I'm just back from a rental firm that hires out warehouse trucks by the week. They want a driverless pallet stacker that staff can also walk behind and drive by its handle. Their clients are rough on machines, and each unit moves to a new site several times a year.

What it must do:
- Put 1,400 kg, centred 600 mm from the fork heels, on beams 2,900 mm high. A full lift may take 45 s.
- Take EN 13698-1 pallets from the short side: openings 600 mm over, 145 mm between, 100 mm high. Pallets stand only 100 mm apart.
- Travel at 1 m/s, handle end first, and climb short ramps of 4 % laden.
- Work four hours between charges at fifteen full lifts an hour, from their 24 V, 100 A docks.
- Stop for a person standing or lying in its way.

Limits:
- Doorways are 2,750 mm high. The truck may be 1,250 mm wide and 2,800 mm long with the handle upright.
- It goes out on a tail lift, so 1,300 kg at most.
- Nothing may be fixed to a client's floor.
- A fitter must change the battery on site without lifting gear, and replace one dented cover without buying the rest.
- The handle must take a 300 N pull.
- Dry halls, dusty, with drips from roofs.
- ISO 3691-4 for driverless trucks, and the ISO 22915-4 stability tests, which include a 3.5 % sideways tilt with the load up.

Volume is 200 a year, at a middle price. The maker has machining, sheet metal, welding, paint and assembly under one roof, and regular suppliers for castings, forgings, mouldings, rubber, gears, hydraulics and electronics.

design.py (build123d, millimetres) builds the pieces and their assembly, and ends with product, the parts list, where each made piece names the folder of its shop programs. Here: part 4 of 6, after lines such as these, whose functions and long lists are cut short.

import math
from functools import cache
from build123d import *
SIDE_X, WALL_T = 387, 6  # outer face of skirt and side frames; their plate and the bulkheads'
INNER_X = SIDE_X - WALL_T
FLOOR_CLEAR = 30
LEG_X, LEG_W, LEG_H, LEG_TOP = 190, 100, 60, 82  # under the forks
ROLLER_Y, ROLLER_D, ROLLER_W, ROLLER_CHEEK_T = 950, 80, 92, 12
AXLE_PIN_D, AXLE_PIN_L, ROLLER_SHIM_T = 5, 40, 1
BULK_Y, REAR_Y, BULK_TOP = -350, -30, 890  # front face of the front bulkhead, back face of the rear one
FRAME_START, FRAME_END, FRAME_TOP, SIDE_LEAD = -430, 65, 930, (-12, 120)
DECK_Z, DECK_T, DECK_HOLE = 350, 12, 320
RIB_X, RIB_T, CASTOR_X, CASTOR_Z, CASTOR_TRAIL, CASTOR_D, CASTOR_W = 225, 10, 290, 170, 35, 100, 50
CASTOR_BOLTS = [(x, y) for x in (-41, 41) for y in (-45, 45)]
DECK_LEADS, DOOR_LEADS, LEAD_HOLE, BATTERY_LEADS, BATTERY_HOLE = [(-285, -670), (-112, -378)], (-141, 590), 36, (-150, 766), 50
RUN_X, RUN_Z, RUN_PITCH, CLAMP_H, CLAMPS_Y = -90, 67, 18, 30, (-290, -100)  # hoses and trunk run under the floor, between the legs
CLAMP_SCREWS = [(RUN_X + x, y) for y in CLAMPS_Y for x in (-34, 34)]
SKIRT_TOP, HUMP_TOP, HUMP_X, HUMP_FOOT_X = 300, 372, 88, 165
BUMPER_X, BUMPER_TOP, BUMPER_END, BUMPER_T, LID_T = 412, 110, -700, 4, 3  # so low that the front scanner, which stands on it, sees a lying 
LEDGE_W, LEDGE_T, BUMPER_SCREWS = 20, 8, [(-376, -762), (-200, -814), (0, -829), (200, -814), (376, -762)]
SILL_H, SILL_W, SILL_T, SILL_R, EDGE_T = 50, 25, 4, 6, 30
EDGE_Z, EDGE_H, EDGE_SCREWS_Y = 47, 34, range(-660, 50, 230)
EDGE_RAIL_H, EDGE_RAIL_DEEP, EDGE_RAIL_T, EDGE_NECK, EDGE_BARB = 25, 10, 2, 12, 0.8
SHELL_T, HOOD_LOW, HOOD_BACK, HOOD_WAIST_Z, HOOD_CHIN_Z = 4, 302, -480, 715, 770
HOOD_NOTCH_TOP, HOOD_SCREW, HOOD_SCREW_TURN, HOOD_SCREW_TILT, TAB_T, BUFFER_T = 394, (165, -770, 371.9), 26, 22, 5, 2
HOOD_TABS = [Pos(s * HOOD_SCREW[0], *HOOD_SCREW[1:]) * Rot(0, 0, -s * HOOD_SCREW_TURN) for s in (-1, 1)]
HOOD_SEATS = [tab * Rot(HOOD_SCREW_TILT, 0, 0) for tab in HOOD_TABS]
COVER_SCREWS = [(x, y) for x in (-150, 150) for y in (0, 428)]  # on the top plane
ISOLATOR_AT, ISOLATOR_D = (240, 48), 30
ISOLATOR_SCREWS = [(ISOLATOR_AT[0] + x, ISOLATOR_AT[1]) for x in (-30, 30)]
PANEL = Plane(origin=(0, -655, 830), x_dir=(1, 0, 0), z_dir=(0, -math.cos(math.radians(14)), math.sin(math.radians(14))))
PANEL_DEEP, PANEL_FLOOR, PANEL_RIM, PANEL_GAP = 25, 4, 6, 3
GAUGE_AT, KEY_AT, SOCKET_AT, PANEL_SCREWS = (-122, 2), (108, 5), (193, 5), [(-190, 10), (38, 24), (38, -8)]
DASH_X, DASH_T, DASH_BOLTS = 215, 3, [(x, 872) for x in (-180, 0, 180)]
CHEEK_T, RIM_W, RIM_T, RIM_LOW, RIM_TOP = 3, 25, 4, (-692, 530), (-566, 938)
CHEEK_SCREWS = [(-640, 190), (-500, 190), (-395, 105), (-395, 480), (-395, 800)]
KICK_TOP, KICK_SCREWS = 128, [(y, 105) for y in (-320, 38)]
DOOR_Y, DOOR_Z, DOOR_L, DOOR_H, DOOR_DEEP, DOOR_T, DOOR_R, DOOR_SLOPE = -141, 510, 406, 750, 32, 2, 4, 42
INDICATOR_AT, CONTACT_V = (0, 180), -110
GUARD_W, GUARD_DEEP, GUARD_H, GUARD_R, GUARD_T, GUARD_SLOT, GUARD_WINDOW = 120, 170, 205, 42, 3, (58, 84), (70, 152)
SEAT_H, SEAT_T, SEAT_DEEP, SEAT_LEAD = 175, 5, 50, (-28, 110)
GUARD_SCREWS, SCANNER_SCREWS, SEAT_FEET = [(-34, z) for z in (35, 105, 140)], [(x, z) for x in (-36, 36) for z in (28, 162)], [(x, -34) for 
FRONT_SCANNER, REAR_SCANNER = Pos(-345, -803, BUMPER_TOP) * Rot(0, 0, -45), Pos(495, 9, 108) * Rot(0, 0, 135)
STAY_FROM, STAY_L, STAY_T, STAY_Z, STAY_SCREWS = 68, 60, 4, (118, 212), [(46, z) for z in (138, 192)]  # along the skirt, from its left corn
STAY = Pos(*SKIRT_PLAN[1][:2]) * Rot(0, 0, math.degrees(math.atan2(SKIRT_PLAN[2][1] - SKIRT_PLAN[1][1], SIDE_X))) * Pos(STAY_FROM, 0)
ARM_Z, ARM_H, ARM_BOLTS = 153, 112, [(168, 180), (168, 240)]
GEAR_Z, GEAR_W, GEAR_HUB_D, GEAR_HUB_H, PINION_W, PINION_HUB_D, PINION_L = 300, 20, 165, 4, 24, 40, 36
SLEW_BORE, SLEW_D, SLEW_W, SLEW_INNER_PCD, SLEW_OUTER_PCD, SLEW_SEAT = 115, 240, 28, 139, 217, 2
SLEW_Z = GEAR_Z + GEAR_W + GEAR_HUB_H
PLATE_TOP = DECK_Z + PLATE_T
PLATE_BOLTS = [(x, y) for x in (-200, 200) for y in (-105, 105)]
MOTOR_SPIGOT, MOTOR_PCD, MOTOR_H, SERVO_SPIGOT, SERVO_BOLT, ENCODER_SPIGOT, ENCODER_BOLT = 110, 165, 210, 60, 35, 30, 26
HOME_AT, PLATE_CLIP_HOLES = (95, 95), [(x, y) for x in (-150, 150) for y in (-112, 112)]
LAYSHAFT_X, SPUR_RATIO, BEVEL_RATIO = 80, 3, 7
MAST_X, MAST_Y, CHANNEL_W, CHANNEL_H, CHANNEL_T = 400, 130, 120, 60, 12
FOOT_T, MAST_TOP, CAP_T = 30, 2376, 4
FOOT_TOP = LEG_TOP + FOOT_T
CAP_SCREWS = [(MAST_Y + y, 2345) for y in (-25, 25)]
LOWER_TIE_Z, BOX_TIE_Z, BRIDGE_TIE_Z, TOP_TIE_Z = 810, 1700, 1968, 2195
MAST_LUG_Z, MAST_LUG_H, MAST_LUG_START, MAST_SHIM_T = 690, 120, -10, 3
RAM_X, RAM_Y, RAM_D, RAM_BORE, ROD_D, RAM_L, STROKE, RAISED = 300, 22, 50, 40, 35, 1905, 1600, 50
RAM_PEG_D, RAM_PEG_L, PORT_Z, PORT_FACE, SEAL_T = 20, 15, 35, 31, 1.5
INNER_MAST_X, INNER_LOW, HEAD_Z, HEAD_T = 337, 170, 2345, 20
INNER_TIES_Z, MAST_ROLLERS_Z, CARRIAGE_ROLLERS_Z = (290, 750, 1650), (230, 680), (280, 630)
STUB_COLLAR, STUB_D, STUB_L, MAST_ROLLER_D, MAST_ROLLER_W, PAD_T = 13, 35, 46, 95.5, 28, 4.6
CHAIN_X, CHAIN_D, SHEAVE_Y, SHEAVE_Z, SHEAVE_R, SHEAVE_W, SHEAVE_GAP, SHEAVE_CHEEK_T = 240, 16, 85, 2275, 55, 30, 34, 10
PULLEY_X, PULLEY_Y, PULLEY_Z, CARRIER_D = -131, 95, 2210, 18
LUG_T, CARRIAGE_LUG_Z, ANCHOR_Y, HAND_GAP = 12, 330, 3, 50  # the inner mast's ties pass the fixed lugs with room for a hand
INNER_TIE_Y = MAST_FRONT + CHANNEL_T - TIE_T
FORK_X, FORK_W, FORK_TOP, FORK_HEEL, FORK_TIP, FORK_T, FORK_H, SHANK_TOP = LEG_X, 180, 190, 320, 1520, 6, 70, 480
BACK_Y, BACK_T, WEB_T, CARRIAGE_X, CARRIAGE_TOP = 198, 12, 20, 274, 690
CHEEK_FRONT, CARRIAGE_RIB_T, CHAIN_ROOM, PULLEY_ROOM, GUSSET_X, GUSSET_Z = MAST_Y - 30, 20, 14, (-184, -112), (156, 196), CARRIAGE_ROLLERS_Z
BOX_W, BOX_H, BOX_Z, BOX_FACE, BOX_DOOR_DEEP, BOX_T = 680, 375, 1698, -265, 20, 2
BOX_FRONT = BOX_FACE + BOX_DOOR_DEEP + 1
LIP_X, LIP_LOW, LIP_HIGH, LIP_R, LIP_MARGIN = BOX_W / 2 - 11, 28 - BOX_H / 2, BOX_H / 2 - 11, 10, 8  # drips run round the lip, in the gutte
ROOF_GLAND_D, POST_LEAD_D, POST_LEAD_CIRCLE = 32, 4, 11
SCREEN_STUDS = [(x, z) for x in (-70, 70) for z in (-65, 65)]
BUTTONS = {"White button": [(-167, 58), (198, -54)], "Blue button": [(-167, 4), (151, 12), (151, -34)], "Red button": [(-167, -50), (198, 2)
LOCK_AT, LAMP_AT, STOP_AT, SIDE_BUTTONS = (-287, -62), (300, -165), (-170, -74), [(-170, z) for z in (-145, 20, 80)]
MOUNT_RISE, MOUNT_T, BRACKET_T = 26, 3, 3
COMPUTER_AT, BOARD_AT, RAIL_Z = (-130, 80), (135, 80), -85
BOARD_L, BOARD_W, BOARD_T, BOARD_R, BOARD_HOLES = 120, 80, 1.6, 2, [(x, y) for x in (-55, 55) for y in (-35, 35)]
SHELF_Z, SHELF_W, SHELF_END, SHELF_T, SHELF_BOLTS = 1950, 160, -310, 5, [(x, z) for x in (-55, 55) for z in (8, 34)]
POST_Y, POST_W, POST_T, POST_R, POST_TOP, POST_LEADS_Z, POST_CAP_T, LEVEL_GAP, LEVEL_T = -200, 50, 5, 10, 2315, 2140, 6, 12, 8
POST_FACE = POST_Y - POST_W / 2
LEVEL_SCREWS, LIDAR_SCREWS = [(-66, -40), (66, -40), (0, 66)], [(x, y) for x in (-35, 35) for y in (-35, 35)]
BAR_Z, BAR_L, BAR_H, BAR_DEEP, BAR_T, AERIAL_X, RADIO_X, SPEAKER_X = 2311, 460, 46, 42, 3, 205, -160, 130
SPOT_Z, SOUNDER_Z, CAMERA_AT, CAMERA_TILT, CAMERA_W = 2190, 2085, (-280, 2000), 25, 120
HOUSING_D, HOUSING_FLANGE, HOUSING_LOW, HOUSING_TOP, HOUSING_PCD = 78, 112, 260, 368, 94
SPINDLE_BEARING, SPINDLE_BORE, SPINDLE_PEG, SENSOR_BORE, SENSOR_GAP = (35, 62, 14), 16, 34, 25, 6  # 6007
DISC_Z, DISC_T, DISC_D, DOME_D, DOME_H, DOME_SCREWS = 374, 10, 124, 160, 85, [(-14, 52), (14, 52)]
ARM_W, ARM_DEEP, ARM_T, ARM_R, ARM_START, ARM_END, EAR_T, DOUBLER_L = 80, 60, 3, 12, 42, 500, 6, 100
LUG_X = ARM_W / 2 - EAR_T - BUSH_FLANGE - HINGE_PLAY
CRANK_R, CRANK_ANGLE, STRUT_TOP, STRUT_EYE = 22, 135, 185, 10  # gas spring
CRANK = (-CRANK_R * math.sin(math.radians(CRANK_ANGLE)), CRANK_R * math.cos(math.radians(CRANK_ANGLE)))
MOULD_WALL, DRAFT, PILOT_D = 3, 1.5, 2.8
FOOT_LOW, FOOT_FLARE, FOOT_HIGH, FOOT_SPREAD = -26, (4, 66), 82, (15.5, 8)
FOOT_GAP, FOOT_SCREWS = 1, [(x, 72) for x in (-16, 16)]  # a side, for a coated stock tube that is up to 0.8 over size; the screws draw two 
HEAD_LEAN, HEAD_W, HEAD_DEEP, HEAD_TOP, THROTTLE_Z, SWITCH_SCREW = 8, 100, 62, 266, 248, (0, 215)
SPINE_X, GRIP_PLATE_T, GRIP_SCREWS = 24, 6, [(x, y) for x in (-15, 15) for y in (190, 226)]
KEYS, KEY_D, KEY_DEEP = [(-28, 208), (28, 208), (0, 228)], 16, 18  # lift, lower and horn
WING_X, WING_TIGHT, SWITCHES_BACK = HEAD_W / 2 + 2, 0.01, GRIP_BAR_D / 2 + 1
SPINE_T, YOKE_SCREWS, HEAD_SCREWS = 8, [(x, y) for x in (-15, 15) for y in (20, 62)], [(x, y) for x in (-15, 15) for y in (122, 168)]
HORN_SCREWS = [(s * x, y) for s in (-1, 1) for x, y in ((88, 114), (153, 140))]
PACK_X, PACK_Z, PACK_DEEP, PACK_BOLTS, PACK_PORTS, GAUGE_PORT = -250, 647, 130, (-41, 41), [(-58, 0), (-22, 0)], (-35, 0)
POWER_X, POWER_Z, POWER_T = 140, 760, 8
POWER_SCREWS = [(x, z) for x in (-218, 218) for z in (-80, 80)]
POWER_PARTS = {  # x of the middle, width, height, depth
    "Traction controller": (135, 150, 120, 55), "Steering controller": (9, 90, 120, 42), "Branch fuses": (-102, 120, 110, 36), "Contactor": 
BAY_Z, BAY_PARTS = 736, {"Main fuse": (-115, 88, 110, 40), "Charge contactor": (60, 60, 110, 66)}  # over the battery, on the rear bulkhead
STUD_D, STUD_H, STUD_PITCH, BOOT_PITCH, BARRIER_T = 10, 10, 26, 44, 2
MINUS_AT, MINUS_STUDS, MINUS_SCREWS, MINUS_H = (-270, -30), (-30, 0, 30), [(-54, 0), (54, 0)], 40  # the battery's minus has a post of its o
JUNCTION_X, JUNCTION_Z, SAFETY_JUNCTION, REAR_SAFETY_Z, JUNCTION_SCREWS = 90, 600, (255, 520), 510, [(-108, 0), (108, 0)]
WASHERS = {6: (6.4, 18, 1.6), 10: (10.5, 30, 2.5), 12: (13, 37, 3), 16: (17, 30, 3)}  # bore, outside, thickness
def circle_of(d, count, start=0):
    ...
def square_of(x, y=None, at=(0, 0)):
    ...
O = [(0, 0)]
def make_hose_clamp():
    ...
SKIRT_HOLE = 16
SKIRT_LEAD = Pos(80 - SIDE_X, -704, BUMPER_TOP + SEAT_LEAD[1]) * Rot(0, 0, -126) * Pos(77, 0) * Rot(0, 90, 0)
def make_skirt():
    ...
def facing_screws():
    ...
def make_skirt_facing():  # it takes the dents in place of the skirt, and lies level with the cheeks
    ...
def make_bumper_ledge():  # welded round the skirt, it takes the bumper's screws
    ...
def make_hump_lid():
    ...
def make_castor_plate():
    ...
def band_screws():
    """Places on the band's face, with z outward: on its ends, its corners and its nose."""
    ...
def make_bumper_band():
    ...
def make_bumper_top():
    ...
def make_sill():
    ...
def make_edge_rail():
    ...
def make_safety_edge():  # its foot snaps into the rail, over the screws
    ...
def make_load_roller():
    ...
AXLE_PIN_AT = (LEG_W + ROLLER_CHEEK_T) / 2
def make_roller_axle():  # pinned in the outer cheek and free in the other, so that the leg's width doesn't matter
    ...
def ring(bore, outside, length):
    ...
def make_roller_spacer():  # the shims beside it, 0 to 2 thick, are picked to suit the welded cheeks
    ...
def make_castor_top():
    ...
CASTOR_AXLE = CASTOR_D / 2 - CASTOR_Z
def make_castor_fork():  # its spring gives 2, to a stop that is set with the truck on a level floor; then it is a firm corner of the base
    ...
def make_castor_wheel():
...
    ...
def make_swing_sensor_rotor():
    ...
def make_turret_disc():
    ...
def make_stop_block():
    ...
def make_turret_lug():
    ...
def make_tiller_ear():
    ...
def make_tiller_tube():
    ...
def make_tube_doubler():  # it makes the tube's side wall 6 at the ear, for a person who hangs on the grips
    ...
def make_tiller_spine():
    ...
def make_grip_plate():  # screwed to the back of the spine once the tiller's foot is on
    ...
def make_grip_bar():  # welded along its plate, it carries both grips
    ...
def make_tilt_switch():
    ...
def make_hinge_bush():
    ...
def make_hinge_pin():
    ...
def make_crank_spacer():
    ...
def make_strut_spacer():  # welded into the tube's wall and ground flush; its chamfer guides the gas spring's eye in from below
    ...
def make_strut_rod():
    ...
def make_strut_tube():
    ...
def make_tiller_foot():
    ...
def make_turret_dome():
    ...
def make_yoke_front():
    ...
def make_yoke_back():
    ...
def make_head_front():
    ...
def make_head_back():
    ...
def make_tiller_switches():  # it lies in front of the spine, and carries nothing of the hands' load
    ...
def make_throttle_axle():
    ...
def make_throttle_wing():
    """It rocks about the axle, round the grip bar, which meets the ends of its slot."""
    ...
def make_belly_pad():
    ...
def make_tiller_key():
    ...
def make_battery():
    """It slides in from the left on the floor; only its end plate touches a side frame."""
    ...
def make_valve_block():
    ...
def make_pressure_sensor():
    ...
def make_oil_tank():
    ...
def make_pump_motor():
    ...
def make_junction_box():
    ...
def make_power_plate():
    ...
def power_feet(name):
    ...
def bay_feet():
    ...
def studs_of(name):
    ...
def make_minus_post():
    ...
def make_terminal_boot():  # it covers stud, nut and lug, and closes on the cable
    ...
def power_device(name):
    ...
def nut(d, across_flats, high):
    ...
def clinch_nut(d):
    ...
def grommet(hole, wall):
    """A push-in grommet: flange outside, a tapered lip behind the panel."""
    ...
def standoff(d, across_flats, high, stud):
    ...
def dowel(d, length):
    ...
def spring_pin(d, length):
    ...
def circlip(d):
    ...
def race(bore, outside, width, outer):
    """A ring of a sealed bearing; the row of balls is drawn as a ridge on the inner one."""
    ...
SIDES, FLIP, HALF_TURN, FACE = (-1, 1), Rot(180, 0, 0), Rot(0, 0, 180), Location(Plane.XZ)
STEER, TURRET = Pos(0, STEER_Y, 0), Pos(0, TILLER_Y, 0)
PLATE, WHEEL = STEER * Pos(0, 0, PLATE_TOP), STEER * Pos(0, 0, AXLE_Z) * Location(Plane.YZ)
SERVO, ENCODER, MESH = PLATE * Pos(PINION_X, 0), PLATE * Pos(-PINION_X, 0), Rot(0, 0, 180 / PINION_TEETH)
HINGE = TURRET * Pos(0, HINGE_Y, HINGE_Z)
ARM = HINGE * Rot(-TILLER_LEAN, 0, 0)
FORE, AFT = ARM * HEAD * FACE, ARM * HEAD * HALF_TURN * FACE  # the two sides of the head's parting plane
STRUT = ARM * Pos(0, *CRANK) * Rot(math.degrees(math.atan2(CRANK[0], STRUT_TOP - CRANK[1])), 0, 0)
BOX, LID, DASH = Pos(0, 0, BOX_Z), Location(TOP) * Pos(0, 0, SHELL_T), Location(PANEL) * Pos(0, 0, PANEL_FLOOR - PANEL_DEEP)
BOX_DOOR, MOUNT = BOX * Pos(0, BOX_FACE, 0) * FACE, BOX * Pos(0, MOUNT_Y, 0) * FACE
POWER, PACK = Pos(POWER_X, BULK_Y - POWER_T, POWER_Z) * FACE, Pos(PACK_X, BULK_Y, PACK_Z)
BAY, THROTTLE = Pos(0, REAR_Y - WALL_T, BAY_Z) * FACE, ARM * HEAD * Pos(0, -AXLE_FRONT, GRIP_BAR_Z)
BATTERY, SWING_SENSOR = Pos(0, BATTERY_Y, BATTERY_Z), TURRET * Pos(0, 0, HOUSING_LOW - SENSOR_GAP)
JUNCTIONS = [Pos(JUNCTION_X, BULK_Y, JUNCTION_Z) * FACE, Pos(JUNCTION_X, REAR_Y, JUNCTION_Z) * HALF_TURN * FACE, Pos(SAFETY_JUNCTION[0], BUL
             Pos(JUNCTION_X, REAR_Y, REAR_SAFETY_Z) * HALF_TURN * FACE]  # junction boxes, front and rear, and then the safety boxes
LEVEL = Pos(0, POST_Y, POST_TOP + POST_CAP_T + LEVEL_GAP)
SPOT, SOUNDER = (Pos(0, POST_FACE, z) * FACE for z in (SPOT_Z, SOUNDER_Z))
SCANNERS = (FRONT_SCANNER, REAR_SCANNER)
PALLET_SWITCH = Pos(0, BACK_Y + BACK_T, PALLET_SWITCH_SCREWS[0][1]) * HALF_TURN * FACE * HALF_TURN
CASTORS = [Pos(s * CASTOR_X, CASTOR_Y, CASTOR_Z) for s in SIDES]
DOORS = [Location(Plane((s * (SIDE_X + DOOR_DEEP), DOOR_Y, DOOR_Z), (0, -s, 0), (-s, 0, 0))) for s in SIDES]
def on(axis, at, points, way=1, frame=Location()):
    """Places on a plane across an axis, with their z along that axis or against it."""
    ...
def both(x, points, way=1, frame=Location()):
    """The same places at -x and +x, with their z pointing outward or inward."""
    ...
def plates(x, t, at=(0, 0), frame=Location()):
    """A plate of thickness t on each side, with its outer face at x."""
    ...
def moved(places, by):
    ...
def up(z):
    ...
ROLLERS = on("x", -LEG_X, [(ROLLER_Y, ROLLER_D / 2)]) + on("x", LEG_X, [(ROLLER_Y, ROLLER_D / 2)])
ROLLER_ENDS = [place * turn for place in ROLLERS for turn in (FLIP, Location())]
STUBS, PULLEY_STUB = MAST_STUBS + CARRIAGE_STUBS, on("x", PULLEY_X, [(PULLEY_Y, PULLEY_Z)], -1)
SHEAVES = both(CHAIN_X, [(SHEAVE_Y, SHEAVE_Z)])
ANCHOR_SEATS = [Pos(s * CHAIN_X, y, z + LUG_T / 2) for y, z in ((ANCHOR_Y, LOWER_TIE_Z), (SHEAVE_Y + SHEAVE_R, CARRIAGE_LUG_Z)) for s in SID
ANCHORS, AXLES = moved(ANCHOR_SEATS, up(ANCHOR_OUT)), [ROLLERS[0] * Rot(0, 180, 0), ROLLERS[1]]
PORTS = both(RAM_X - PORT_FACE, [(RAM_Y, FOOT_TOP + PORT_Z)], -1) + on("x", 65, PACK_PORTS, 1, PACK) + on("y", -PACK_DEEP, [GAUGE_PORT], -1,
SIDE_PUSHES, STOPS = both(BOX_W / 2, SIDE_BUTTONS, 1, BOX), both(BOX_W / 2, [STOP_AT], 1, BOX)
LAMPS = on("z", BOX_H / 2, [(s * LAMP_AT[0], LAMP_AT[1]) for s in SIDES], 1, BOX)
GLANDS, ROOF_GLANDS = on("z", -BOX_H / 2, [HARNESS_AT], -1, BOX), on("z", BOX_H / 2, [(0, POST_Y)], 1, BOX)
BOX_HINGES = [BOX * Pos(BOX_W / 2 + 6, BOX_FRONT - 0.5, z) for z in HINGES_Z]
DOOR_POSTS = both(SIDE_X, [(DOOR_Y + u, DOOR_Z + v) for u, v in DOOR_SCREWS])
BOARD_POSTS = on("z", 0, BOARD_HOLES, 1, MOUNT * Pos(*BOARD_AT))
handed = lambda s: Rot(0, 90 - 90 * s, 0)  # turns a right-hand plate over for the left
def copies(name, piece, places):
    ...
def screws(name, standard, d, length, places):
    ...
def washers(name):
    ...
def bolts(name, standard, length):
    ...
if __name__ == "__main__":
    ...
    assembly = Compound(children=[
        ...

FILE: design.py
        *copies("Castor plate", make_castor_plate(), [CASTORS[0] * HALF_TURN, CASTORS[1]]),  # Castor plate
        *copies("Skirt", make_skirt(), [Pos()]),  # Skirt
        *copies("Hump lid", make_hump_lid(), [up(HUMP_TOP - LID_T)]),  # Hump lid
        *copies("Hood tab", make_hood_tab(), HOOD_TABS),  # Hood tab
        *copies("Lead grommet", grommet(18, WALL_T), both(SIDE_X, [SIDE_LEAD]) + [Pos(0, POST_Y, POST_TOP + POST_CAP_T)]),  # Lead grommet
        *copies("Deck grommet", grommet(LEAD_HOLE, DECK_T), on("z", DECK_Z, DECK_LEADS)),  # Deck grommet
        *copies("Bulkhead grommet", grommet(BATTERY_HOLE, WALL_T), on("y", BULK_Y, [BATTERY_LEADS], -1)),  # Bulkhead grommet
        *copies("Frame grommet", grommet(LEAD_HOLE, WALL_T), both(SIDE_X, [DOOR_LEADS])),  # Frame grommet
        *copies("Skirt grommet", grommet(SKIRT_HOLE, WALL_T + 1), [SKIRT_LEAD * Pos(0, 0, WALL_T / 2)]),  # Skirt grommet
        *copies("Hose clamp", make_hose_clamp(), on("z", LEG_TOP, [(RUN_X, y) for y in CLAMPS_Y])),  # Hose clamp
        *screws("Hose clamp screw", "ISO4762", 5, 35, on("z", LEG_TOP - CLAMP_H, CLAMP_SCREWS, -1)),  # Hose clamp screw
        *copies("Sill", make_sill(), [Pos(x, 0, FLOOR_CLEAR + SILL_H / 2) for x in (-BUMPER_X, SIDE_X)]),  # Sill
        *copies("Bumper band", make_bumper_band(), [Pos()]),  # Bumper band
        *copies("Bumper top", make_bumper_top(), [up(BUMPER_TOP)]),  # Bumper top
        *copies("Bumper ledge", make_bumper_ledge(), [up(BUMPER_TOP - LID_T)]),  # Bumper ledge
        *screws("Bumper screw", "ISO7380", 6, 10, on("z", BUMPER_TOP, BUMPER_SCREWS)),  # Bumper screw
        *copies("Edge rail", make_edge_rail(), [Pos()]),  # Edge rail
        *copies("Safety edge", make_safety_edge(), [Pos()]),  # Safety edge
        *screws("Edge screw", "ISO7380", 4, 8, moved(both(BUMPER_X, [(y, EDGE_Z) for y in EDGE_SCREWS_Y]) + band_screws(), up(EDGE_RAIL_T))),  # Edge screw
        *copies("Load roller", make_load_roller(), ROLLERS),  # Load roller
        *copies("Roller bearing outer ring", race(20, 47, 14, True), moved(ROLLER_ENDS, up(ROLLER_W / 2 - 14))),  # Roller bearing outer ring
        *copies("Roller bearing inner ring", race(20, 47, 14, False), moved(ROLLER_ENDS, up(ROLLER_W / 2 - 14))),  # Roller bearing inner ring
        *copies("Roller spacer", make_roller_spacer(), moved(ROLLER_ENDS, up(ROLLER_W / 2 + 0.05))),  # Roller spacer
        *copies("Roller shim", ring(20, 28, ROLLER_SHIM_T), moved(ROLLER_ENDS, up(LEG_W / 2 - ROLLER_SHIM_T - 0.1))),  # Roller shim
        *copies("Roller axle", make_roller_axle(), AXLES),  # Roller axle
        *copies("Axle pin", spring_pin(AXLE_PIN_D, AXLE_PIN_L), [on("y", 2 - AXLE_PIN_L / 2, [(0, AXLE_PIN_AT)], 1, axle)[0] for axle in AXLES]),  # Axle pin
        *copies("Castor top", make_castor_top(), CASTORS),  # Castor top
        *copies("Castor fork", make_castor_fork(), CASTORS),  # Castor fork
        *copies("Castor wheel", make_castor_wheel(), [on("x", 0, [(CASTOR_TRAIL, CASTOR_AXLE)], 1, c)[0] for c in CASTORS]),  # Castor wheel
        *screws("Castor bolt", "ISO4762", 10, 16, [p for c in CASTORS for p in on("z", -6, CASTOR_BOLTS, -1, c)]),  # Castor bolt
        # Drive and steering
        *copies("Gear case", make_gear_case(), [STEER]),  # Gear case
        *copies("Gear input", make_gear_input(), [STEER]),  # Gear input
        *copies("Gear layshaft", make_gear_layshaft(), [STEER * Pos(LAYSHAFT_X, 0)]),  # Gear layshaft
        *copies("Gear axle", make_gear_axle(), [WHEEL]),  # Gear axle
        *copies("Drive wheel", make_drive_wheel(), [WHEEL]),  # Drive wheel
        *screws("Wheel bolt", "ISO4017", 10, 25, on("z", -2, circle_of(HUB_PCD, 5), -1, WHEEL)),  # Wheel bolt
        *copies("Ring gear", make_ring_gear(), [STEER * up(GEAR_Z)]),  # Ring gear
        *screws("Home target", "ISO4017", 10, 16, on("z", GEAR_Z + GEAR_W, [HOME_AT], 1, STEER)),  # Home target
        *copies("Slewing outer ring", make_slewing_outer_ring(), [STEER * up(SLEW_Z)]),  # Slewing outer ring
        *copies("Slewing inner ring", make_slewing_inner_ring(), [STEER * up(SLEW_Z)]),  # Slewing inner ring
        *screws("Inner ring bolt", "ISO4762", 8, 55, on("z", SLEW_Z + SLEW_W - 9, circle_of(SLEW_INNER_PCD, 12, 15), 1, STEER)),  # Inner ring bolt
        *copies("Drive plate", make_drive_plate(), [STEER * up(DECK_Z)]),  # Drive plate
        *screws("Outer ring bolt", "ISO4762", 8, 35, on("z", 0, circle_of(SLEW_OUTER_PCD, 12, 15), 1, PLATE)),  # Outer ring bolt
        *screws("Deck bolt", "ISO4762", 12, 35, on("z", 0, PLATE_BOLTS, 1, PLATE)),  # Deck bolt
        *copies("Traction stator", make_traction_stator(), [PLATE]),  # Traction stator
        *copies("Traction rotor", make_traction_rotor(), [PLATE]),  # Traction rotor
        *screws("Motor bolt", "ISO4762", 8, 25, on("z", 12, circle_of(MOTOR_PCD, 4, 45), 1, PLATE)),  # Motor bolt
        *copies("Key", make_key(), [PLATE * Pos(6.5, 0, z) * Rot(0, 90, 0) for z in (-38, MOTOR_H + 13)]),  # Key
        *copies("Pinion key", make_key(PINION_KEY), [SERVO * MESH * Pos(6.5, 0, PINION_Z - PLATE_TOP + PINION_L / 2) * Rot(0, 90, 0)]),  # Pinion key
        *copies("Brake magnet", make_brake_magnet(), [PLATE * up(MOTOR_H)]),  # Brake magnet
        *copies("Brake disc", make_brake_disc(), [PLATE * up(MOTOR_H)]),  # Brake disc
        *screws("Brake screw", "ISO4762", 6, 60, on("z", MOTOR_H + BRAKE_H, circle_of(BRAKE_PCD, 3), 1, PLATE)),  # Brake screw
        *copies("Traction encoder", make_traction_encoder(), [PLATE * up(MOTOR_H + BRAKE_H)]),  # Traction encoder
        *screws("Traction encoder screw", "ISO4762", 4, 10, on("z", MOTOR_H + BRAKE_H + 3, [(0, -34), (0, 34)], 1, PLATE)),  # Traction encoder screw
        *copies("Steering motor", make_steering_motor(), [SERVO]),  # Steering motor
        *copies("Steering shaft", make_steering_shaft(), [SERVO * MESH]),  # Steering shaft
        *screws("Steering motor screw", "ISO4762", 6, 20, on("z", 10, square_of(SERVO_BOLT), 1, SERVO)),  # Steering motor screw
        *copies("Steering pinion", make_steering_pinion(), [SERVO * MESH * up(PINION_Z - PLATE_TOP)]),  # Steering pinion
        *copies("Pinion washer", ring(8.4, 24, 2), [SERVO * up(PINION_Z - PLATE_TOP - 2)]),  # Pinion washer
        *screws("Pinion screw", "ISO4762", 8, 16, [SERVO * up(PINION_Z - PLATE_TOP - 2) * FLIP]),  # Pinion screw
        *copies("Steering encoder", make_steering_encoder(), [ENCODER]),  # Steering encoder
        *copies("Encoder shaft", make_encoder_shaft(), [ENCODER * MESH * HALF_TURN]),  # Encoder shaft
        *screws("Steering encoder screw", "ISO4762", 5, 16, on("z", 5, square_of(ENCODER_BOLT), 1, ENCODER)),  # Steering encoder screw
        *copies("Encoder pinion", make_encoder_pinion(), [ENCODER * MESH * HALF_TURN * up(-66)]),  # Encoder pinion
        *screws("Encoder set screw", "ISO4026", 5, 10, on("x", 14.5, [(0, -73)], 1, ENCODER * MESH * HALF_TURN)),  # Encoder set screw
        *copies("Home switch", make_home_switch(), on("z", 0, [HOME_AT], 1, PLATE)),  # Home switch
        # Power
        *copies("Valve block", make_valve_block(), [PACK]),  # Valve block
        *copies("Oil tank", make_oil_tank(), [PACK]),  # Oil tank
        *copies("Pump motor", make_pump_motor(), [PACK * Pos(0, -68, 19)]),  # Pump motor
        *screws("Pack bolt", "ISO4017", 10, 20, on("y", WALL_T, [(x, 0) for x in PACK_BOLTS], 1, PACK)),  # Pack bolt
        *copies("Power plate", make_power_plate(), [POWER * up(-POWER_T)]),  # Power plate
        *screws("Power plate screw", "ISO4762", 6, 16, on("z", 0, POWER_SCREWS, 1, POWER)),  # Power plate screw
        *copies("Traction controller", power_device("Traction controller"), [POWER * Pos(POWER_PARTS["Traction controller"][0], 0)]),  # Traction controller
        *copies("Steering controller", power_device("Steering controller"), [POWER * Pos(POWER_PARTS["Steering controller"][0], 0)]),  # Steering controller
        *copies("Contactor", power_device("Contactor"), [POWER * Pos(POWER_PARTS["Contactor"][0], 0)]),  # Contactor
        *copies("Branch fuses", power_device("Branch fuses"), [POWER * Pos(POWER_PARTS["Branch fuses"][0], 0)]),  # Branch fuses
        *copies("Main fuse", power_device("Main fuse"), [BAY * Pos(BAY_PARTS["Main fuse"][0], 0)]),  # Main fuse
        *copies("Charge contactor", power_device("Charge contactor"), [BAY * Pos(BAY_PARTS["Charge contactor"][0], 0)]),  # Charge contactor
        *copies("Minus post", make_minus_post(), [BAY * Pos(*MINUS_AT)]),  # Minus post
        *screws("Bay screw", "ISO4762", 5, 10, on("z", 5, bay_feet(), 1, BAY)),  # Bay screw
        *copies("Terminal boot", make_terminal_boot(), on("z", BAY_PARTS["Main fuse"][3] - STUD_H, studs_of("Main fuse"), 1, BAY * Pos(BAY_PARTS["Main fuse"][0], 0))),  # Terminal boot
        *screws("Controller screw", "ISO4762", 5, 12, on("z", 5, [p for name in POWER_PARTS for p in power_feet(name)], 1, POWER)),  # Controller screw
        *copies("Junction box", make_junction_box(), JUNCTIONS[:2]),  # Junction box
        *copies("Safety box", make_junction_box(), JUNCTIONS[2:]),  # Safety box
        *screws("Junction screw", "ISO4762", 5, 12, [p for f in JUNCTIONS for p in on("z", 5, JUNCTION_SCREWS, 1, f)]),  # Junction screw
        *copies("Battery", make_battery(), [BATTERY]),  # Battery
        *washers("Battery washer"),  # Battery washer
        *bolts("Battery bolt", "ISO4762", 12),  # Battery bolt
        # Outer mast
        *copies("Foot plate", make_foot_plate(), [up(LEG_TOP)]),  # Foot plate
        *copies("Outer upright", make_outer_upright(), [Pos(s * MAST_X, MAST_Y, FOOT_TOP) * Rot(0, 0, 90 * s) for s in SIDES]),  # Outer upright
        *copies("Lower tie", make_lower_tie(), [up(LOWER_TIE_Z)]),  # Lower tie
        *copies("Box tie", make_box_tie(), [up(BOX_TIE_Z)]),  # Box tie
        *copies("Bridge tie", make_bridge_tie(), [up(BRIDGE_TIE_Z)]),  # Bridge tie
        *copies("Top tie", make_top_tie(), [up(TOP_TIE_Z)]),  # Top tie
        *copies("Anchor lug", make_anchor_lug(), [Pos(s * CHAIN_X, ANCHOR_Y, LOWER_TIE_Z) * handed(s) * up(-LUG_T / 2) for s in SIDES]),  # Anchor lug
        *copies("Mast lug", make_mast_lug(), plates(INNER_X - MAST_SHIM_T, LUG_T)),  # Mast lug
        *copies("Mast shim", make_mast_shim(), plates(INNER_X, MAST_SHIM_T)),  # Mast shim
        *washers("Mast washer"),  # Mast washer
        *bolts("Mast bolt", "ISO4017", 25),  # Mast bolt
        *washers("Foot washer"),  # Foot washer
        *bolts("Foot bolt", "ISO4762", 60),  # Foot bolt
        *washers("Tie washer"),  # Tie washer
        *bolts("Tie bolt", "ISO4762", 20),  # Tie bolt
        *copies("Ram barrel", make_ram_barrel(), [Pos(s * RAM_X, RAM_Y, FOOT_TOP) * Rot(0, 0, 90 - 90 * s) for s in SIDES]),  # Ram barrel
        *copies("Ram rod", make_ram_rod(), [Pos(s * RAM_X, RAM_Y, FOOT_TOP + PISTON_Z + RAISED) for s in SIDES]),  # Ram rod
        *washers("Ram washer"),  # Ram washer
        *bolts("Ram bolt", "ISO4762", 25),  # Ram bolt
        *washers("Rod washer"),  # Rod washer
        *bolts("Rod bolt", "ISO4762", 45),  # Rod bolt
        *copies("Port seal", ring(16.7, 24, SEAL_T), PORTS),  # Port seal
        *copies("Hose fitting", make_hose_fitting(), moved(PORTS[:4], up(SEAL_T))),  # Hose fitting
        *copies("Pressure sensor", make_pressure_sensor(), moved(PORTS[4:], up(SEAL_T))),  # Pressure sensor
        *copies("Mast cap", make_mast_cap(), [Pos(s * (MAST_X + (CAP_T - CHANNEL_H) / 2), MAST_Y, CAP_Z) * Rot(0, 0, 90 - 90 * s) * FLIP for s in SIDES]),  # Mast cap
        *screws("Cap screw", "ISO7380", 6, 12, both(MAST_X + CAP_T, CAP_SCREWS)),  # Cap screw
        *copies("Height encoder", make_height_encoder(), on("z", FOOT_TOP, [REEL_AT])),  # Height encoder
        *screws("Height encoder screw", "ISO4762", 6, 16, on("z", FOOT_TOP + 5, REEL_SCREWS)),  # Height encoder screw
        *copies("Mast switch", make_mast_switch(), on("y", REAR_Y, [(MAST_SWITCH_SCREWS[0][0], TOP_TIE_Z)], -1)),  # Mast switch
        *screws("Mast switch screw", "ISO4762", 4, 25, on("y", REAR_Y - 16, MAST_SWITCH_SCREWS, -1, up(TOP_TIE_Z))),  # Mast switch screw
        # Inner mast
        *copies("Inner upright", make_inner_upright(), [Pos(s * INNER_MAST_X, MAST_Y, INNER_LOW) * Rot(0, 0, 90 * s) for s in SIDES]),  # Inner upright
        *copies("Inner tie", make_inner_tie(), on("y", INNER_TIE_Y, [(0, z) for z in INNER_TIES_Z])),  # Inner tie
        *copies("Head plate", make_head_plate(), [up(HEAD_Z)]),  # Head plate
        *copies("Head fascia", make_head_fascia(), on("y", -5, [(0, HEAD_Z + 3)], -1)),  # Head fascia
        *copies("Sheave cheek", make_sheave_cheek(), [on("x", s * CHAIN_X + x, [(SHEAVE_Y, SHEAVE_Z)])[0] for s in SIDES for x in (-SHEAVE_GAP / 2 - SHEAVE_CHEEK_T, SHEAVE_GAP / 2)]),  # Sheave cheek
        *copies("Pulley cheek", make_pulley_cheek(), on("x", PULLEY_X, [(PULLEY_Y, PULLEY_Z)])),  # Pulley cheek
        *copies("Roller stub", make_roller_stub(), STUBS + PULLEY_STUB),  # Roller stub
        *copies("Mast roller outer ring", race(STUB_D, MAST_ROLLER_D, MAST_ROLLER_W, True), moved(STUBS, up(STUB_COLLAR))),  # Mast roller outer ring
        *copies("Mast roller inner ring", race(STUB_D, MAST_ROLLER_D, MAST_ROLLER_W, False), moved(STUBS, up(STUB_COLLAR))),  # Mast roller inner ring
        *copies("Stub circlip", circlip(STUB_D), moved(STUBS + PULLEY_STUB, up(STUB_COLLAR + MAST_ROLLER_W + 0.15))),  # Stub circlip
        *copies("Thrust pad", make_thrust_pad(), moved(STUBS, up(STUB_L))),  # Thrust pad
        *copies("Cable pulley", make_cable_pulley(), moved(PULLEY_STUB, up(STUB_COLLAR + 0.05))),  # Cable pulley
        *copies("Sheave", make_sheave(), SHEAVES),  # Sheave
        *copies("Sheave bearing outer ring", race(*SHEAVE_BEARING, True), moved(SHEAVES, up(-SHEAVE_BEARING[2] / 2))),  # Sheave bearing outer ring
        *copies("Sheave bearing inner ring", race(*SHEAVE_BEARING, False), moved(SHEAVES, up(-SHEAVE_BEARING[2] / 2))),  # Sheave bearing inner ring
        *copies("Sheave spacer", make_sheave_spacer(), [p * turn * up(SHEAVE_BEARING[2] / 2 + 0.05) for p in SHEAVES for turn in (FLIP, Location())]),  # Sheave spacer
        *copies("Sheave pin", make_sheave_pin(), moved(SHEAVES, up(-SHEAVE_GAP / 2 - SHEAVE_CHEEK_T - HEAD_SHIM_T))),  # Sheave pin
        *copies("Sheave shim", ring(25, 35, SHEAVE_SHIM_T), [p * turn * up(SHEAVE_GAP / 2 - SHEAVE_SHIM_T - 0.15) for p in SHEAVES for turn in (FLIP, Location())]),  # Sheave shim
        *copies("Sheave pin shim", ring(25, 35, HEAD_SHIM_T), moved(SHEAVES, up(-SHEAVE_GAP / 2 - SHEAVE_CHEEK_T - HEAD_SHIM_T))),  # Sheave pin shim
        *copies("Sheave circlip", circlip(25), moved(SHEAVES, up(SHEAVE_GAP / 2 + SHEAVE_CHEEK_T + 0.45))),  # Sheave circlip
        *copies("Chain anchor", make_chain_anchor(), ANCHORS),  # Chain anchor
        *copies("Anchor nut", nut(16, 24, 14.8), moved(ANCHOR_SEATS, up(-LUG_T) * FLIP)),  # Anchor nut
        *copies("Anchor lock nut", nut(16, 24, 8), moved(ANCHOR_SEATS, up(-LUG_T - 14.8) * FLIP)),  # Anchor lock nut
        *copies("Anchor top nut", nut(16, 24, 8), ANCHOR_SEATS),  # Anchor top nut
        # Carriage
        *copies("Carriage back", make_carriage_back(), [Pos(0, BACK_Y, 0)]),  # Carriage back
        *copies("Carriage cheek", make_carriage_cheek(), plates(CARRIAGE_X, CHANNEL_T)),  # Carriage cheek
        *copies("Carriage lug", make_carriage_lug(), [Pos(s * CHAIN_X, SHEAVE_Y + SHEAVE_R, CARRIAGE_LUG_Z) * handed(s) * up(-LUG_T / 2) for s in SIDES]),  # Carriage lug
        *copies("Carriage rib", make_carriage_rib(), [up(CARRIAGE_ROLLERS_Z[1])]),  # Carriage rib
        *copies("Carriage gusset", make_carriage_gusset(), [up(GUSSET_Z) * handed(s) for s in SIDES]),  # Carriage gusset
        *copies("Fork web", make_fork_web(), [p for s in SIDES for p in plates(FORK_W / 2, WEB_T, frame=Pos(s * FORK_X, 0))]),  # Fork web
        *copies("Fork tie", make_fork_tie(), [up(CARRIAGE_ROLLERS_Z[0])]),  # Fork tie
        *copies("Fork blade", make_fork_blade(), [Pos(s * FORK_X, 0) for s in SIDES]),  # Fork blade
        *copies("Fork conduit", make_fork_conduit(), [Pos(s * CONDUIT_X, 0, CONDUIT_Z) for s in SIDES]),  # Fork conduit
        *copies("Conduit bush", make_conduit_bush(), [on("y", y, [(s * CONDUIT_X, CONDUIT_Z)], way)[0] for s in SIDES for y, way in ((CONDUIT_START, -1), (CONDUIT_END, 1))]),  # Conduit bush
        *copies("Carriage grommet", grommet(20, BACK_T), on("y", BACK_Y, FORK_LEADS, -1)),  # Carriage grommet
        *copies("Fork sensor", make_fork_sensor(), [Pos(s * FORK_X, FORK_SENSOR_Y, FORK_TOP - FORK_T) for s in SIDES]),  # Fork sensor
        *screws("Fork sensor screw", "ISO10642", 5, 16, on("z", FORK_TOP, [(s * FORK_X + x, FORK_SENSOR_Y) for s in SIDES for x in (-15, 15)])),  # Fork sensor screw
        *copies("Pallet switch", make_pallet_switch(), [PALLET_SWITCH]),  # Pallet switch
        *copies("Pallet plunger", make_pallet_plunger(), [PALLET_SWITCH * Pos(*PLUNGER_AT)]),  # Pallet plunger
        *screws("Pallet switch screw", "ISO4762", 5, 16, on("y", BACK_Y + BACK_T + 6, PALLET_SWITCH_SCREWS)),  # Pallet switch screw
        # Control box
        *copies("Box wrapper", make_box_wrapper(), [BOX]),  # Box wrapper
        *copies("Box side", make_box_side(), plates(BOX_W / 2, BOX_T, frame=BOX)),  # Box side
        *copies("Latch keeper", make_latch_keeper(), [BOX * up(LOCK_AT[1])]),  # Latch keeper
        *copies("Box frame", make_box_frame(), [BOX * Pos(0, BOX_FRONT, 0)]),  # Box frame
        *copies("Box lip", make_box_lip(), [BOX * Pos(0, BOX_FRONT, (LIP_LOW + LIP_HIGH) / 2) * handed(s) for s in SIDES]),  # Box lip
        *copies("Hinge pin leaf", make_hinge_pin_leaf(), BOX_HINGES),  # Hinge pin leaf
        *copies("Hinge eye leaf", make_hinge_eye_leaf(), BOX_HINGES),  # Hinge eye leaf
        *copies("Box door", make_box_door(), [BOX_DOOR * FLIP]),  # Box door
        *copies("Door gasket", make_door_gasket(), [BOX * Pos(0, BOX_FACE + BOX_T, 0)]),  # Door gasket
        *screws("Box bolt", "ISO4762", 8, 16, on("y", REAR_Y - BOX_T - MOUNT_T, BOX_FIXING, -1, BOX)),  # Box bolt
        *copies("Door latch", make_door_latch(), [BOX_DOOR * Pos(*LOCK_AT)]),  # Door latch
        *copies("Latch cam", make_latch_cam(), [BOX_DOOR * Pos(*LOCK_AT)]),  # Latch cam
        *copies("Screen housing", make_screen_housing(), [BOX_DOOR]),  # Screen housing
        *copies("Screen glass", make_screen_glass(), [BOX_DOOR * up(4)]),  # Screen glass
        *screws("Door fitting screw", "ISO4762", 4, 6, on("z", -BOX_T, SCREEN_STUDS + [(LOCK_AT[0], LOCK_AT[1] + z) for _, z in LOCK_SCREWS], -1, BOX_DOOR)),  # Door fitting screw
        *copies("White button", make_push_button(), on("z", 0, BUTTONS["White button"], 1, BOX_DOOR)),  # White button
        *copies("Blue button", make_push_button(), on("z", 0, BUTTONS["Blue button"], 1, BOX_DOOR)),  # Blue button
        *copies("Red button", make_push_button(), on("z", 0, BUTTONS["Red button"], 1, BOX_DOOR)),  # Red button
        *copies("Green button", make_push_button(), on("z", 0, BUTTONS["Green button"], 1, BOX_DOOR)),  # Green button
        *copies("Button nut", nut(22, 25, 4), on("z", -BOX_T, sum(BUTTONS.values(), []), -1, BOX_DOOR)),  # Button nut
        *copies("Side button", make_push_button(), SIDE_PUSHES),  # Side button
        *copies("Stop button", make_stop_button(), STOPS),  # Stop button
        *copies("Roof lamp", make_roof_lamp(), LAMPS),  # Roof lamp
        *copies("Cable gland", make_cable_gland(), GLANDS),  # Cable gland
        *copies("Box nut", nut(22, 25, 4), moved(SIDE_PUSHES + STOPS + LAMPS + GLANDS, up(-BOX_T) * FLIP)),  # Box nut

        *copies("Roof gland", make_roof_gland(), ROOF_GLANDS),  # Roof gland
        *copies("Roof gland nut", nut(ROOF_GLAND_D, 41, 6), moved(ROOF_GLANDS, up(-BOX_T) * FLIP)),  # Roof gland nut
        *copies("Mounting plate", make_mounting_plate(), [BOX]),  # Mounting plate
        *copies("Computer", make_computer(), [MOUNT * Pos(*COMPUTER_AT)]),  # Computer
        *screws("Computer screw", "ISO4762", 4, 8, on("z", 3, square_of(100, 45, COMPUTER_AT), 1, MOUNT)),  # Computer screw
        *copies("Board standoff", standoff(3, 5.5, 10, 6), BOARD_POSTS),  # Board standoff
        *copies("Output board", make_output_board(), [MOUNT * Pos(*BOARD_AT, 10)]),  # Output board
        *screws("Board screw", "ISO4762", 3, 6, moved(BOARD_POSTS, up(10 + BOARD_T))),  # Board screw
        *copies("Rail", make_rail(), [MOUNT * Pos(0, RAIL_Z)]),  # Rail
        *screws("Rail screw", "ISO4762", 4, 6, on("z", 1, [(s * 215, RAIL_Z) for s in SIDES], 1, MOUNT)),  # Rail screw
        *copies("Safety controller", rail_device("Safety controller"), [MOUNT * Pos(RAIL_PARTS["Safety controller"][0], RAIL_Z)]),  # Safety controller
        *copies("Network switch", rail_device("Network switch"), [MOUNT * Pos(RAIL_PARTS["Network switch"][0], RAIL_Z)]),  # Network switch
        *copies("DC converter", rail_device("DC converter"), [MOUNT * Pos(RAIL_PARTS["DC converter"][0], RAIL_Z)]),  # DC converter
        *copies("Terminal blocks", rail_device("Terminal blocks"), [MOUNT * Pos(RAIL_PARTS["Terminal blocks"][0], RAIL_Z)]),  # Terminal blocks
        *copies("Button module", rail_device("Button module"), [MOUNT * Pos(RAIL_PARTS["Button module"][0], RAIL_Z)]),  # Button module
        # Sensor post
        *copies("Shelf", make_shelf(), [Pos()]),  # Shelf
        *screws("Shelf bolt", "ISO4762", 8, 16, on("y", REAR_Y - SHELF_T, SHELF_BOLTS, -1, up(BRIDGE_TIE_Z))),  # Shelf bolt
        *copies("Post grommet", grommet(24, POST_T), on("z", SHELF_Z - SHELF_T, [(0, POST_Y)], -1) + both(POST_W / 2, [(POST_Y, POST_LEADS_Z)])),  # Post grommet
        *copies("Post", make_post(), [Pos(0, POST_Y)]),  # Post
        *copies("Post cap", make_post_cap(), [Pos(0, POST_Y, POST_TOP)]),  # Post cap
        *copies("Lidar hoop", make_lidar_hoop(), [Pos(0, POST_Y, POST_TOP)]),  # Lidar hoop
        *copies("Levelling spacer", make_levelling_spacer(), on("z", -LEVEL_GAP, LEVEL_SCREWS, 1, LEVEL)),  # Levelling spacer
        *copies("Levelling plate", make_levelling_plate(), [LEVEL]),  # Levelling plate
        *screws("Levelling screw", "ISO4762", 6, 30, on("z", LEVEL_T, LEVEL_SCREWS, 1, LEVEL)),  # Levelling screw
        *copies("Lidar base", make_lidar_base(), [LEVEL * up(LEVEL_T)]),  # Lidar base
        *copies("Lidar head", make_lidar_head(), [LEVEL * up(LEVEL_T + 62)]),  # Lidar head
        *screws("Lidar screw", "ISO4762", 5, 16, on("z", 0, LIDAR_SCREWS, -1, LEVEL)),  # Lidar screw
        *copies("Cross bar", make_cross_bar(), [Pos()]),  # Cross bar
        *screws("Bar screw", "ISO7380", 5, 8, on("y", POST_FACE - BAR_T, BAR_SCREWS, -1)),  # Bar screw
        *copies("Aerial", make_aerial(), on("z", BAR_Z, [(s * AERIAL_X, BAR_MID_Y) for s in SIDES])),  # Aerial
        *copies("Aerial nut", nut(8, 13, 4), on("z", BAR_Z - BAR_T, [(s * AERIAL_X, BAR_MID_Y) for s in SIDES], -1)),  # Aerial nut
        *copies("Radio bracket", make_radio_bracket(), [Pos(RADIO_X, 0)]),  # Radio bracket
        *screws("Radio bracket screw", "ISO4762", 5, 12, on("z", BAR_Z + BRACKET_T, [(RADIO_X + s * 14, BAR_MID_Y) for s in SIDES])),  # Radio bracket screw
        *copies("Radio bracket nut", nut(5, 8, 4.7), on("z", BAR_Z - BAR_T, [(RADIO_X + s * 14, BAR_MID_Y) for s in SIDES], -1)),  # Radio bracket nut
        *copies("Radio", make_radio(), [Pos(RADIO_X, 0, RADIO_Z)]),  # Radio
        *screws("Radio screw", "ISO4762", 5, 10, on("z", RADIO_Z - BRACKET_T, RADIO_SCREWS, -1, Pos(RADIO_X, 0))),  # Radio screw
        *copies("Speaker", make_speaker(), [Pos(SPEAKER_X, BAR_MID_Y, BAR_Z - BAR_T)]),  # Speaker
        *screws("Speaker screw", "ISO4762", 5, 10, on("z", BAR_Z, [(SPEAKER_X + s * 22, BAR_MID_Y) for s in SIDES])),  # Speaker screw
        *copies("Spot lamp", make_spot_lamp(), [SPOT]),  # Spot lamp
        *copies("Sounder", make_sounder(), [SOUNDER]),  # Sounder
        *screws("Post screw", "ISO4762", 5, 10, on("z", 4, SPOT_SCREWS, 1, SPOT) + on("z", 4, SOUNDER_SCREWS, 1, SOUNDER)),  # Post screw
        *copies("Camera bracket", make_camera_bracket(), [Pos()]),  # Camera bracket
        *screws("Camera foot screw", "ISO4762", 5, 8, on("z", SHELF_Z + BRACKET_T, CAMERA_FEET)),  # Camera foot screw
        *copies("Camera", make_camera(), [Pos(0, *CAMERA_AT) * Rot(CAMERA_TILT, 0, 0)]),  # Camera
        *screws("Camera pivot screw", "ISO4762", 5, 10, both(CAMERA_W / 2 + BRACKET_T, [CAMERA_AT])),  # Camera pivot screw
        # Covers
        *copies("Dash", make_dash(), [Pos()]),  # Dash
        *copies("Dash clinch nut", clinch_nut(6), on("z", -SHELL_T - DASH_T, COVER_SCREWS[::2], -1, LID)),  # Dash clinch nut
        *copies("Small clinch nut", clinch_nut(4), on("z", -MOUNT_T, MOUNT_NUTS, -1, MOUNT) + on("z", -PANEL_FLOOR - DASH_T, PANEL_SCREWS, -1, DASH)),  # Small clinch nut
        *screws("Dash screw", "ISO4762", 6, 10, on("y", BULK_Y + WALL_T + DASH_T, DASH_BOLTS)),  # Dash screw
        *copies("Isolator", make_isolator(), on("z", -SHELL_T - DASH_T, [ISOLATOR_AT], 1, LID)),  # Isolator
        *screws("Isolator screw", "ISO7380", 5, 12, on("z", -SHELL_T, ISOLATOR_SCREWS, 1, LID)),  # Isolator screw
        *copies("Instrument panel", make_instrument_panel(), [Location(PANEL)]),  # Instrument panel
        *screws("Panel screw", "ISO7380", 4, 10, on("z", 0, PANEL_SCREWS, 1, DASH)),  # Panel screw
        *copies("Gauge", make_gauge(), [DASH * Pos(*GAUGE_AT)]),  # Gauge
        *copies("Gauge nut", ring(52, 64, 8), on("z", -PANEL_FLOOR - DASH_T, [GAUGE_AT], -1, DASH)),  # Gauge nut
        *copies("Key switch", make_key_switch(), [DASH * Pos(*KEY_AT)]),  # Key switch
        *copies("Service socket", make_service_socket(), [DASH * Pos(*SOCKET_AT)]),  # Service socket
        *copies("Dash nut", nut(22, 25, 4), on("z", -PANEL_FLOOR - DASH_T, [KEY_AT, SOCKET_AT], -1, DASH)),  # Dash nut
        *copies("Hood", make_hood(), [Pos()]),  # Hood
        *copies("Hood buffer", ring(5.3, 16, BUFFER_T), moved(HOOD_SEATS, up(-SHELL_T - BUFFER_T)) + HOOD_SEATS),  # Hood buffer
        *screws("Hood screw", "ISO7380", 5, 16, moved(HOOD_SEATS, up(BUFFER_T))),  # Hood screw
        *copies("Top cover", make_top_cover(), [LID]),  # Top cover
        *copies("Cover washer", ring(*WASHERS[6]), on("z", SHELL_T, COVER_SCREWS, 1, LID)),  # Cover washer
        *screws("Cover screw", "ISO7380", 6, 20, on("z", SHELL_T + WASHERS[6][2], COVER_SCREWS, 1, LID)),  # Cover screw
        *copies("Isolator knob", make_isolator_knob(), on("z", ISOLATOR_STEM - DASH_T - SHELL_T, [ISOLATOR_AT], 1, LID)),  # Isolator knob
        *copies("Cheek", make_cheek(), plates(SIDE_X + CHEEK_T, CHEEK_T)),  # Cheek
        *copies("Cheek rim", make_cheek_rim(), [Pos(s * (SIDE_X - RIM_W / 2), 0) for s in SIDES]),  # Cheek rim
        *copies("Kick strip", make_kick_strip(), plates(SIDE_X + CHEEK_T, CHEEK_T)),  # Kick strip
        *copies("Skirt facing", make_skirt_facing(), [Pos()]),  # Skirt facing
        *screws("Facing screw", "ISO7380", 6, 10, moved(facing_screws(), up(CHEEK_T))),  # Facing screw
        *screws("Cheek screw", "ISO7380", 6, 10, both(SIDE_X + CHEEK_T, CHEEK_SCREWS + KICK_SCREWS)),  # Cheek screw
        *copies("Door standoff", standoff(6, 10, DOOR_DEEP - DOOR_T, 10), DOOR_POSTS),  # Door standoff
        *copies("Left door", make_left_door(), DOORS[:1]),  # Left door
        *copies("Right door", make_right_door(), DOORS[1:]),  # Right door
        *screws("Door screw", "ISO7380", 6, 10, moved(DOOR_POSTS, up(DOOR_DEEP))),  # Door screw
        *copies("Battery indicator", make_battery_indicator(), on("z", 0, [INDICATOR_AT], -1, DOORS[0])),  # Battery indicator
        *copies("Charging contacts", make_charging_contacts(), on("z", 0, [(0, CONTACT_V)], -1, DOORS[1])),  # Charging contacts
        *screws("Side fitting screw", "ISO4762", 4, 6, on("z", DOOR_T, [(s * 48, INDICATOR_AT[1]) for s in SIDES], 1, DOORS[0]) + on("z", DOOR_T, [(s * 150, CONTACT_V) for s in SIDES], 1, DOORS[1])),  # Side fitting screw
        *copies("Scanner arm", make_scanner_arm(), [Pos()]),  # Scanner arm
        *screws("Scanner arm bolt", "ISO4762", 8, 16, on("x", MAST_X + WALL_T, ARM_BOLTS)),  # Scanner arm bolt
        *copies("Scanner seat", make_scanner_seat(), moved(SCANNERS, up(SEAT_H / 2) * FACE)),  # Scanner seat
        *copies("Scanner stay", make_scanner_stay(), [STAY]),  # Scanner stay
        *screws("Stay screw", "ISO7380", 6, 10, on("y", -STAY_T, STAY_SCREWS, -1, STAY)),  # Stay screw
        *screws("Seat screw", "ISO4762", 6, 16, on("z", SEAT_T, SEAT_FEET, 1, FRONT_SCANNER)),  # Seat screw
        *copies("Seat nut", nut(6, 10, 5.2), on("z", -LID_T, SEAT_FEET, -1, FRONT_SCANNER)),  # Seat nut
        *copies("Scanner", make_scanner(), moved(SCANNERS, Pos(0, -SEAT_T))),  # Scanner
        *screws("Scanner screw", "ISO4762", 5, 10, [p for f in SCANNERS for p in on("y", -SEAT_T - 5, SCANNER_SCREWS, -1, f)]),  # Scanner screw
        *copies("Scanner guard", make_scanner_guard(), list(SCANNERS)),  # Scanner guard
        *copies("Guard foot", make_guard_foot(), list(SCANNERS)),  # Guard foot
        *copies("Guard lid", make_guard_lid(), moved(SCANNERS, up(GUARD_H))),  # Guard lid
        *screws("Guard screw", "ISO7380", 5, 8, [p for f in SCANNERS for p in both(GUARD_W / 2, GUARD_SCREWS, 1, f)]),  # Guard screw
        # Tiller
        *copies("Tiller housing", make_tiller_housing(), [TURRET]),  # Tiller housing
        *screws("Housing screw", "ISO10642", 6, 30, on("z", HOUSING_TOP, circle_of(HOUSING_PCD, 4, 45), 1, TURRET)),  # Housing screw
        *copies("Spindle bearing outer ring", race(*SPINDLE_BEARING, True), [TURRET * up(z) for z in (HOUSING_LOW, HOUSING_TOP - SPINDLE_BEARING[2])]),  # Spindle bearing outer ring
        *copies("Spindle bearing inner ring", race(*SPINDLE_BEARING, False), [TURRET * up(z) for z in (HOUSING_LOW, HOUSING_TOP - SPINDLE_BEARING[2])]),  # Spindle bearing inner ring
        *copies("Stop pin", dowel(STOP_PIN_D, 22), on("z", DECK_Z + 1, SWING_STOPS, 1, TURRET)),  # Stop pin
        *copies("Spindle", make_spindle(), [TURRET]),  # Spindle
        *copies("Spindle circlip", circlip(SPINDLE_BEARING[0]), [TURRET * up(HOUSING_LOW - 0.15) * FLIP]),  # Spindle circlip
        *copies("Swing sensor", make_swing_sensor(), [SWING_SENSOR]),  # Swing sensor
        *copies("Swing sensor rotor", make_swing_sensor_rotor(), [SWING_SENSOR]),  # Swing sensor rotor
        *screws("Swing set screw", "ISO4026", 4, 10, on("y", 22.5, [SENSOR_SET_SCREW], 1, SWING_SENSOR)),  # Swing set screw
        *screws("Swing sensor screw", "ISO4762", 3, 35, on("z", -20, SENSOR_SCREWS, -1, SWING_SENSOR)),  # Swing sensor screw
        *copies("Turret disc", make_turret_disc(), [TURRET * up(DISC_Z)]),  # Turret disc
        *copies("Stop block", make_stop_block(), [TURRET * up(DISC_Z - STOP_BLOCK_T)]),  # Stop block
        *copies("Turret lug", make_turret_lug(), plates(LUG_X, LUG_T, frame=HINGE)),  # Turret lug
        *copies("Hinge bush", make_hinge_bush(), both(LUG_X, O, 1, HINGE)),  # Hinge bush
        *copies("Tilt switch", make_tilt_switch(), both(LUG_X, [(TILT_SWITCH_R, 0)], 1, HINGE)),  # Tilt switch
        *copies("Turret dome", make_turret_dome(), [TURRET * up(DISC_Z + DISC_T)]),  # Turret dome
        *screws("Dome screw", "ISO4762", 4, 12, on("z", DISC_Z + DISC_T + MOULD_WALL, DOME_SCREWS, 1, TURRET)),  # Dome screw
        *copies("Tiller tube", make_tiller_tube(), [ARM]),  # Tiller tube
        *copies("Tiller ear", make_tiller_ear(), plates(ARM_W / 2, EAR_T, frame=ARM)),  # Tiller ear
        *copies("Tube doubler", make_tube_doubler(), plates(ARM_W / 2 - ARM_T, ARM_T, frame=ARM)),  # Tube doubler
        *copies("Hinge pin", make_hinge_pin(), on("x", 0, O, 1, ARM)),  # Hinge pin
        *copies("Hinge circlip", circlip(16), both(ARM_W / 2 + 0.15, O, 1, ARM)),  # Hinge circlip
        *copies("Strut rod", make_strut_rod(), [STRUT]),  # Strut rod
        *copies("Strut tube", make_strut_tube(), [STRUT]),  # Strut tube
        *copies("Strut pin", dowel(STRUT_PIN_D, ARM_W), on("x", -ARM_W / 2, [CRANK, (0, STRUT_TOP)], 1, ARM)),  # Strut pin
        *copies("Crank spacer", make_crank_spacer(), both(STRUT_EYE / 2 + 0.1, [CRANK], 1, ARM)),  # Crank spacer
        *copies("Strut spacer", make_strut_spacer(), both(ARM_W / 2, [(0, STRUT_TOP)], 1, ARM)),  # Strut spacer
        *copies("Tiller foot", make_tiller_foot(), [ARM * up(FOOT_LOW)]),  # Tiller foot
        *screws("Foot screw", "ISO7380", 3, 8, on("y", ARM_DEEP / 2 + FOOT_GAP + MOULD_WALL + 0.35, FOOT_SCREWS, 1, ARM)),  # Foot screw
        *copies("Tiller spine", make_tiller_spine(), [FORE]),  # Tiller spine
        *copies("Grip bar", make_grip_bar(), [FORE]),  # Grip bar
        *copies("Grip plate", make_grip_plate(), [AFT * up(SPINE_T / 2)]),  # Grip plate
        *screws("Grip plate screw", "ISO7380", 6, 12, on("z", SPINE_T / 2 + GRIP_PLATE_T, GRIP_SCREWS, 1, AFT)),  # Grip plate screw
        *copies("Yoke front", make_yoke_front(), [FORE]),  # Yoke front
        *copies("Yoke back", make_yoke_back(), [AFT]),  # Yoke back
        *screws("Yoke screw", "TAPPING", 3.5, 25, on("z", SPINE_T / 2 + MOULD_WALL, YOKE_SCREWS, 1, AFT)),  # Yoke screw
        *screws("Horn screw", "TAPPING", 3.5, 19, on("z", MOULD_WALL, HORN_SCREWS, 1, AFT)),  # Horn screw
        *copies("Head front", make_head_front(), [FORE]),  # Head front
        *copies("Head back", make_head_back(), [AFT]),  # Head back
        *screws("Head screw", "TAPPING", 3.5, 25, on("z", SPINE_T / 2 + MOULD_WALL, HEAD_SCREWS, 1, AFT)),  # Head screw
        *copies("Tiller switches", make_tiller_switches(), [FORE]),  # Tiller switches
        *copies("Throttle axle", make_throttle_axle(), [THROTTLE]),  # Throttle axle
        *copies("Throttle wing", make_throttle_wing(), [THROTTLE * handed(s) * Pos(WING_X, 0) for s in SIDES]),  # Throttle wing
        *copies("Belly pad", make_belly_pad(), [FORE]),  # Belly pad
        *copies("Tiller key", make_tiller_key(), on("z", HEAD_DEEP / 2, KEYS, 1, AFT)),  # Tiller key
        *copies("Tiller key nut", nut(KEY_D, 19, 3), on("z", HEAD_DEEP / 2 - MOULD_WALL, KEYS, -1, AFT)),  # Tiller key nut
        *screws("Switch screw", "ISO7380", 5, 12, on("z", HEAD_DEEP / 2, [SWITCH_SCREW], 1, FORE)),  # Switch screw
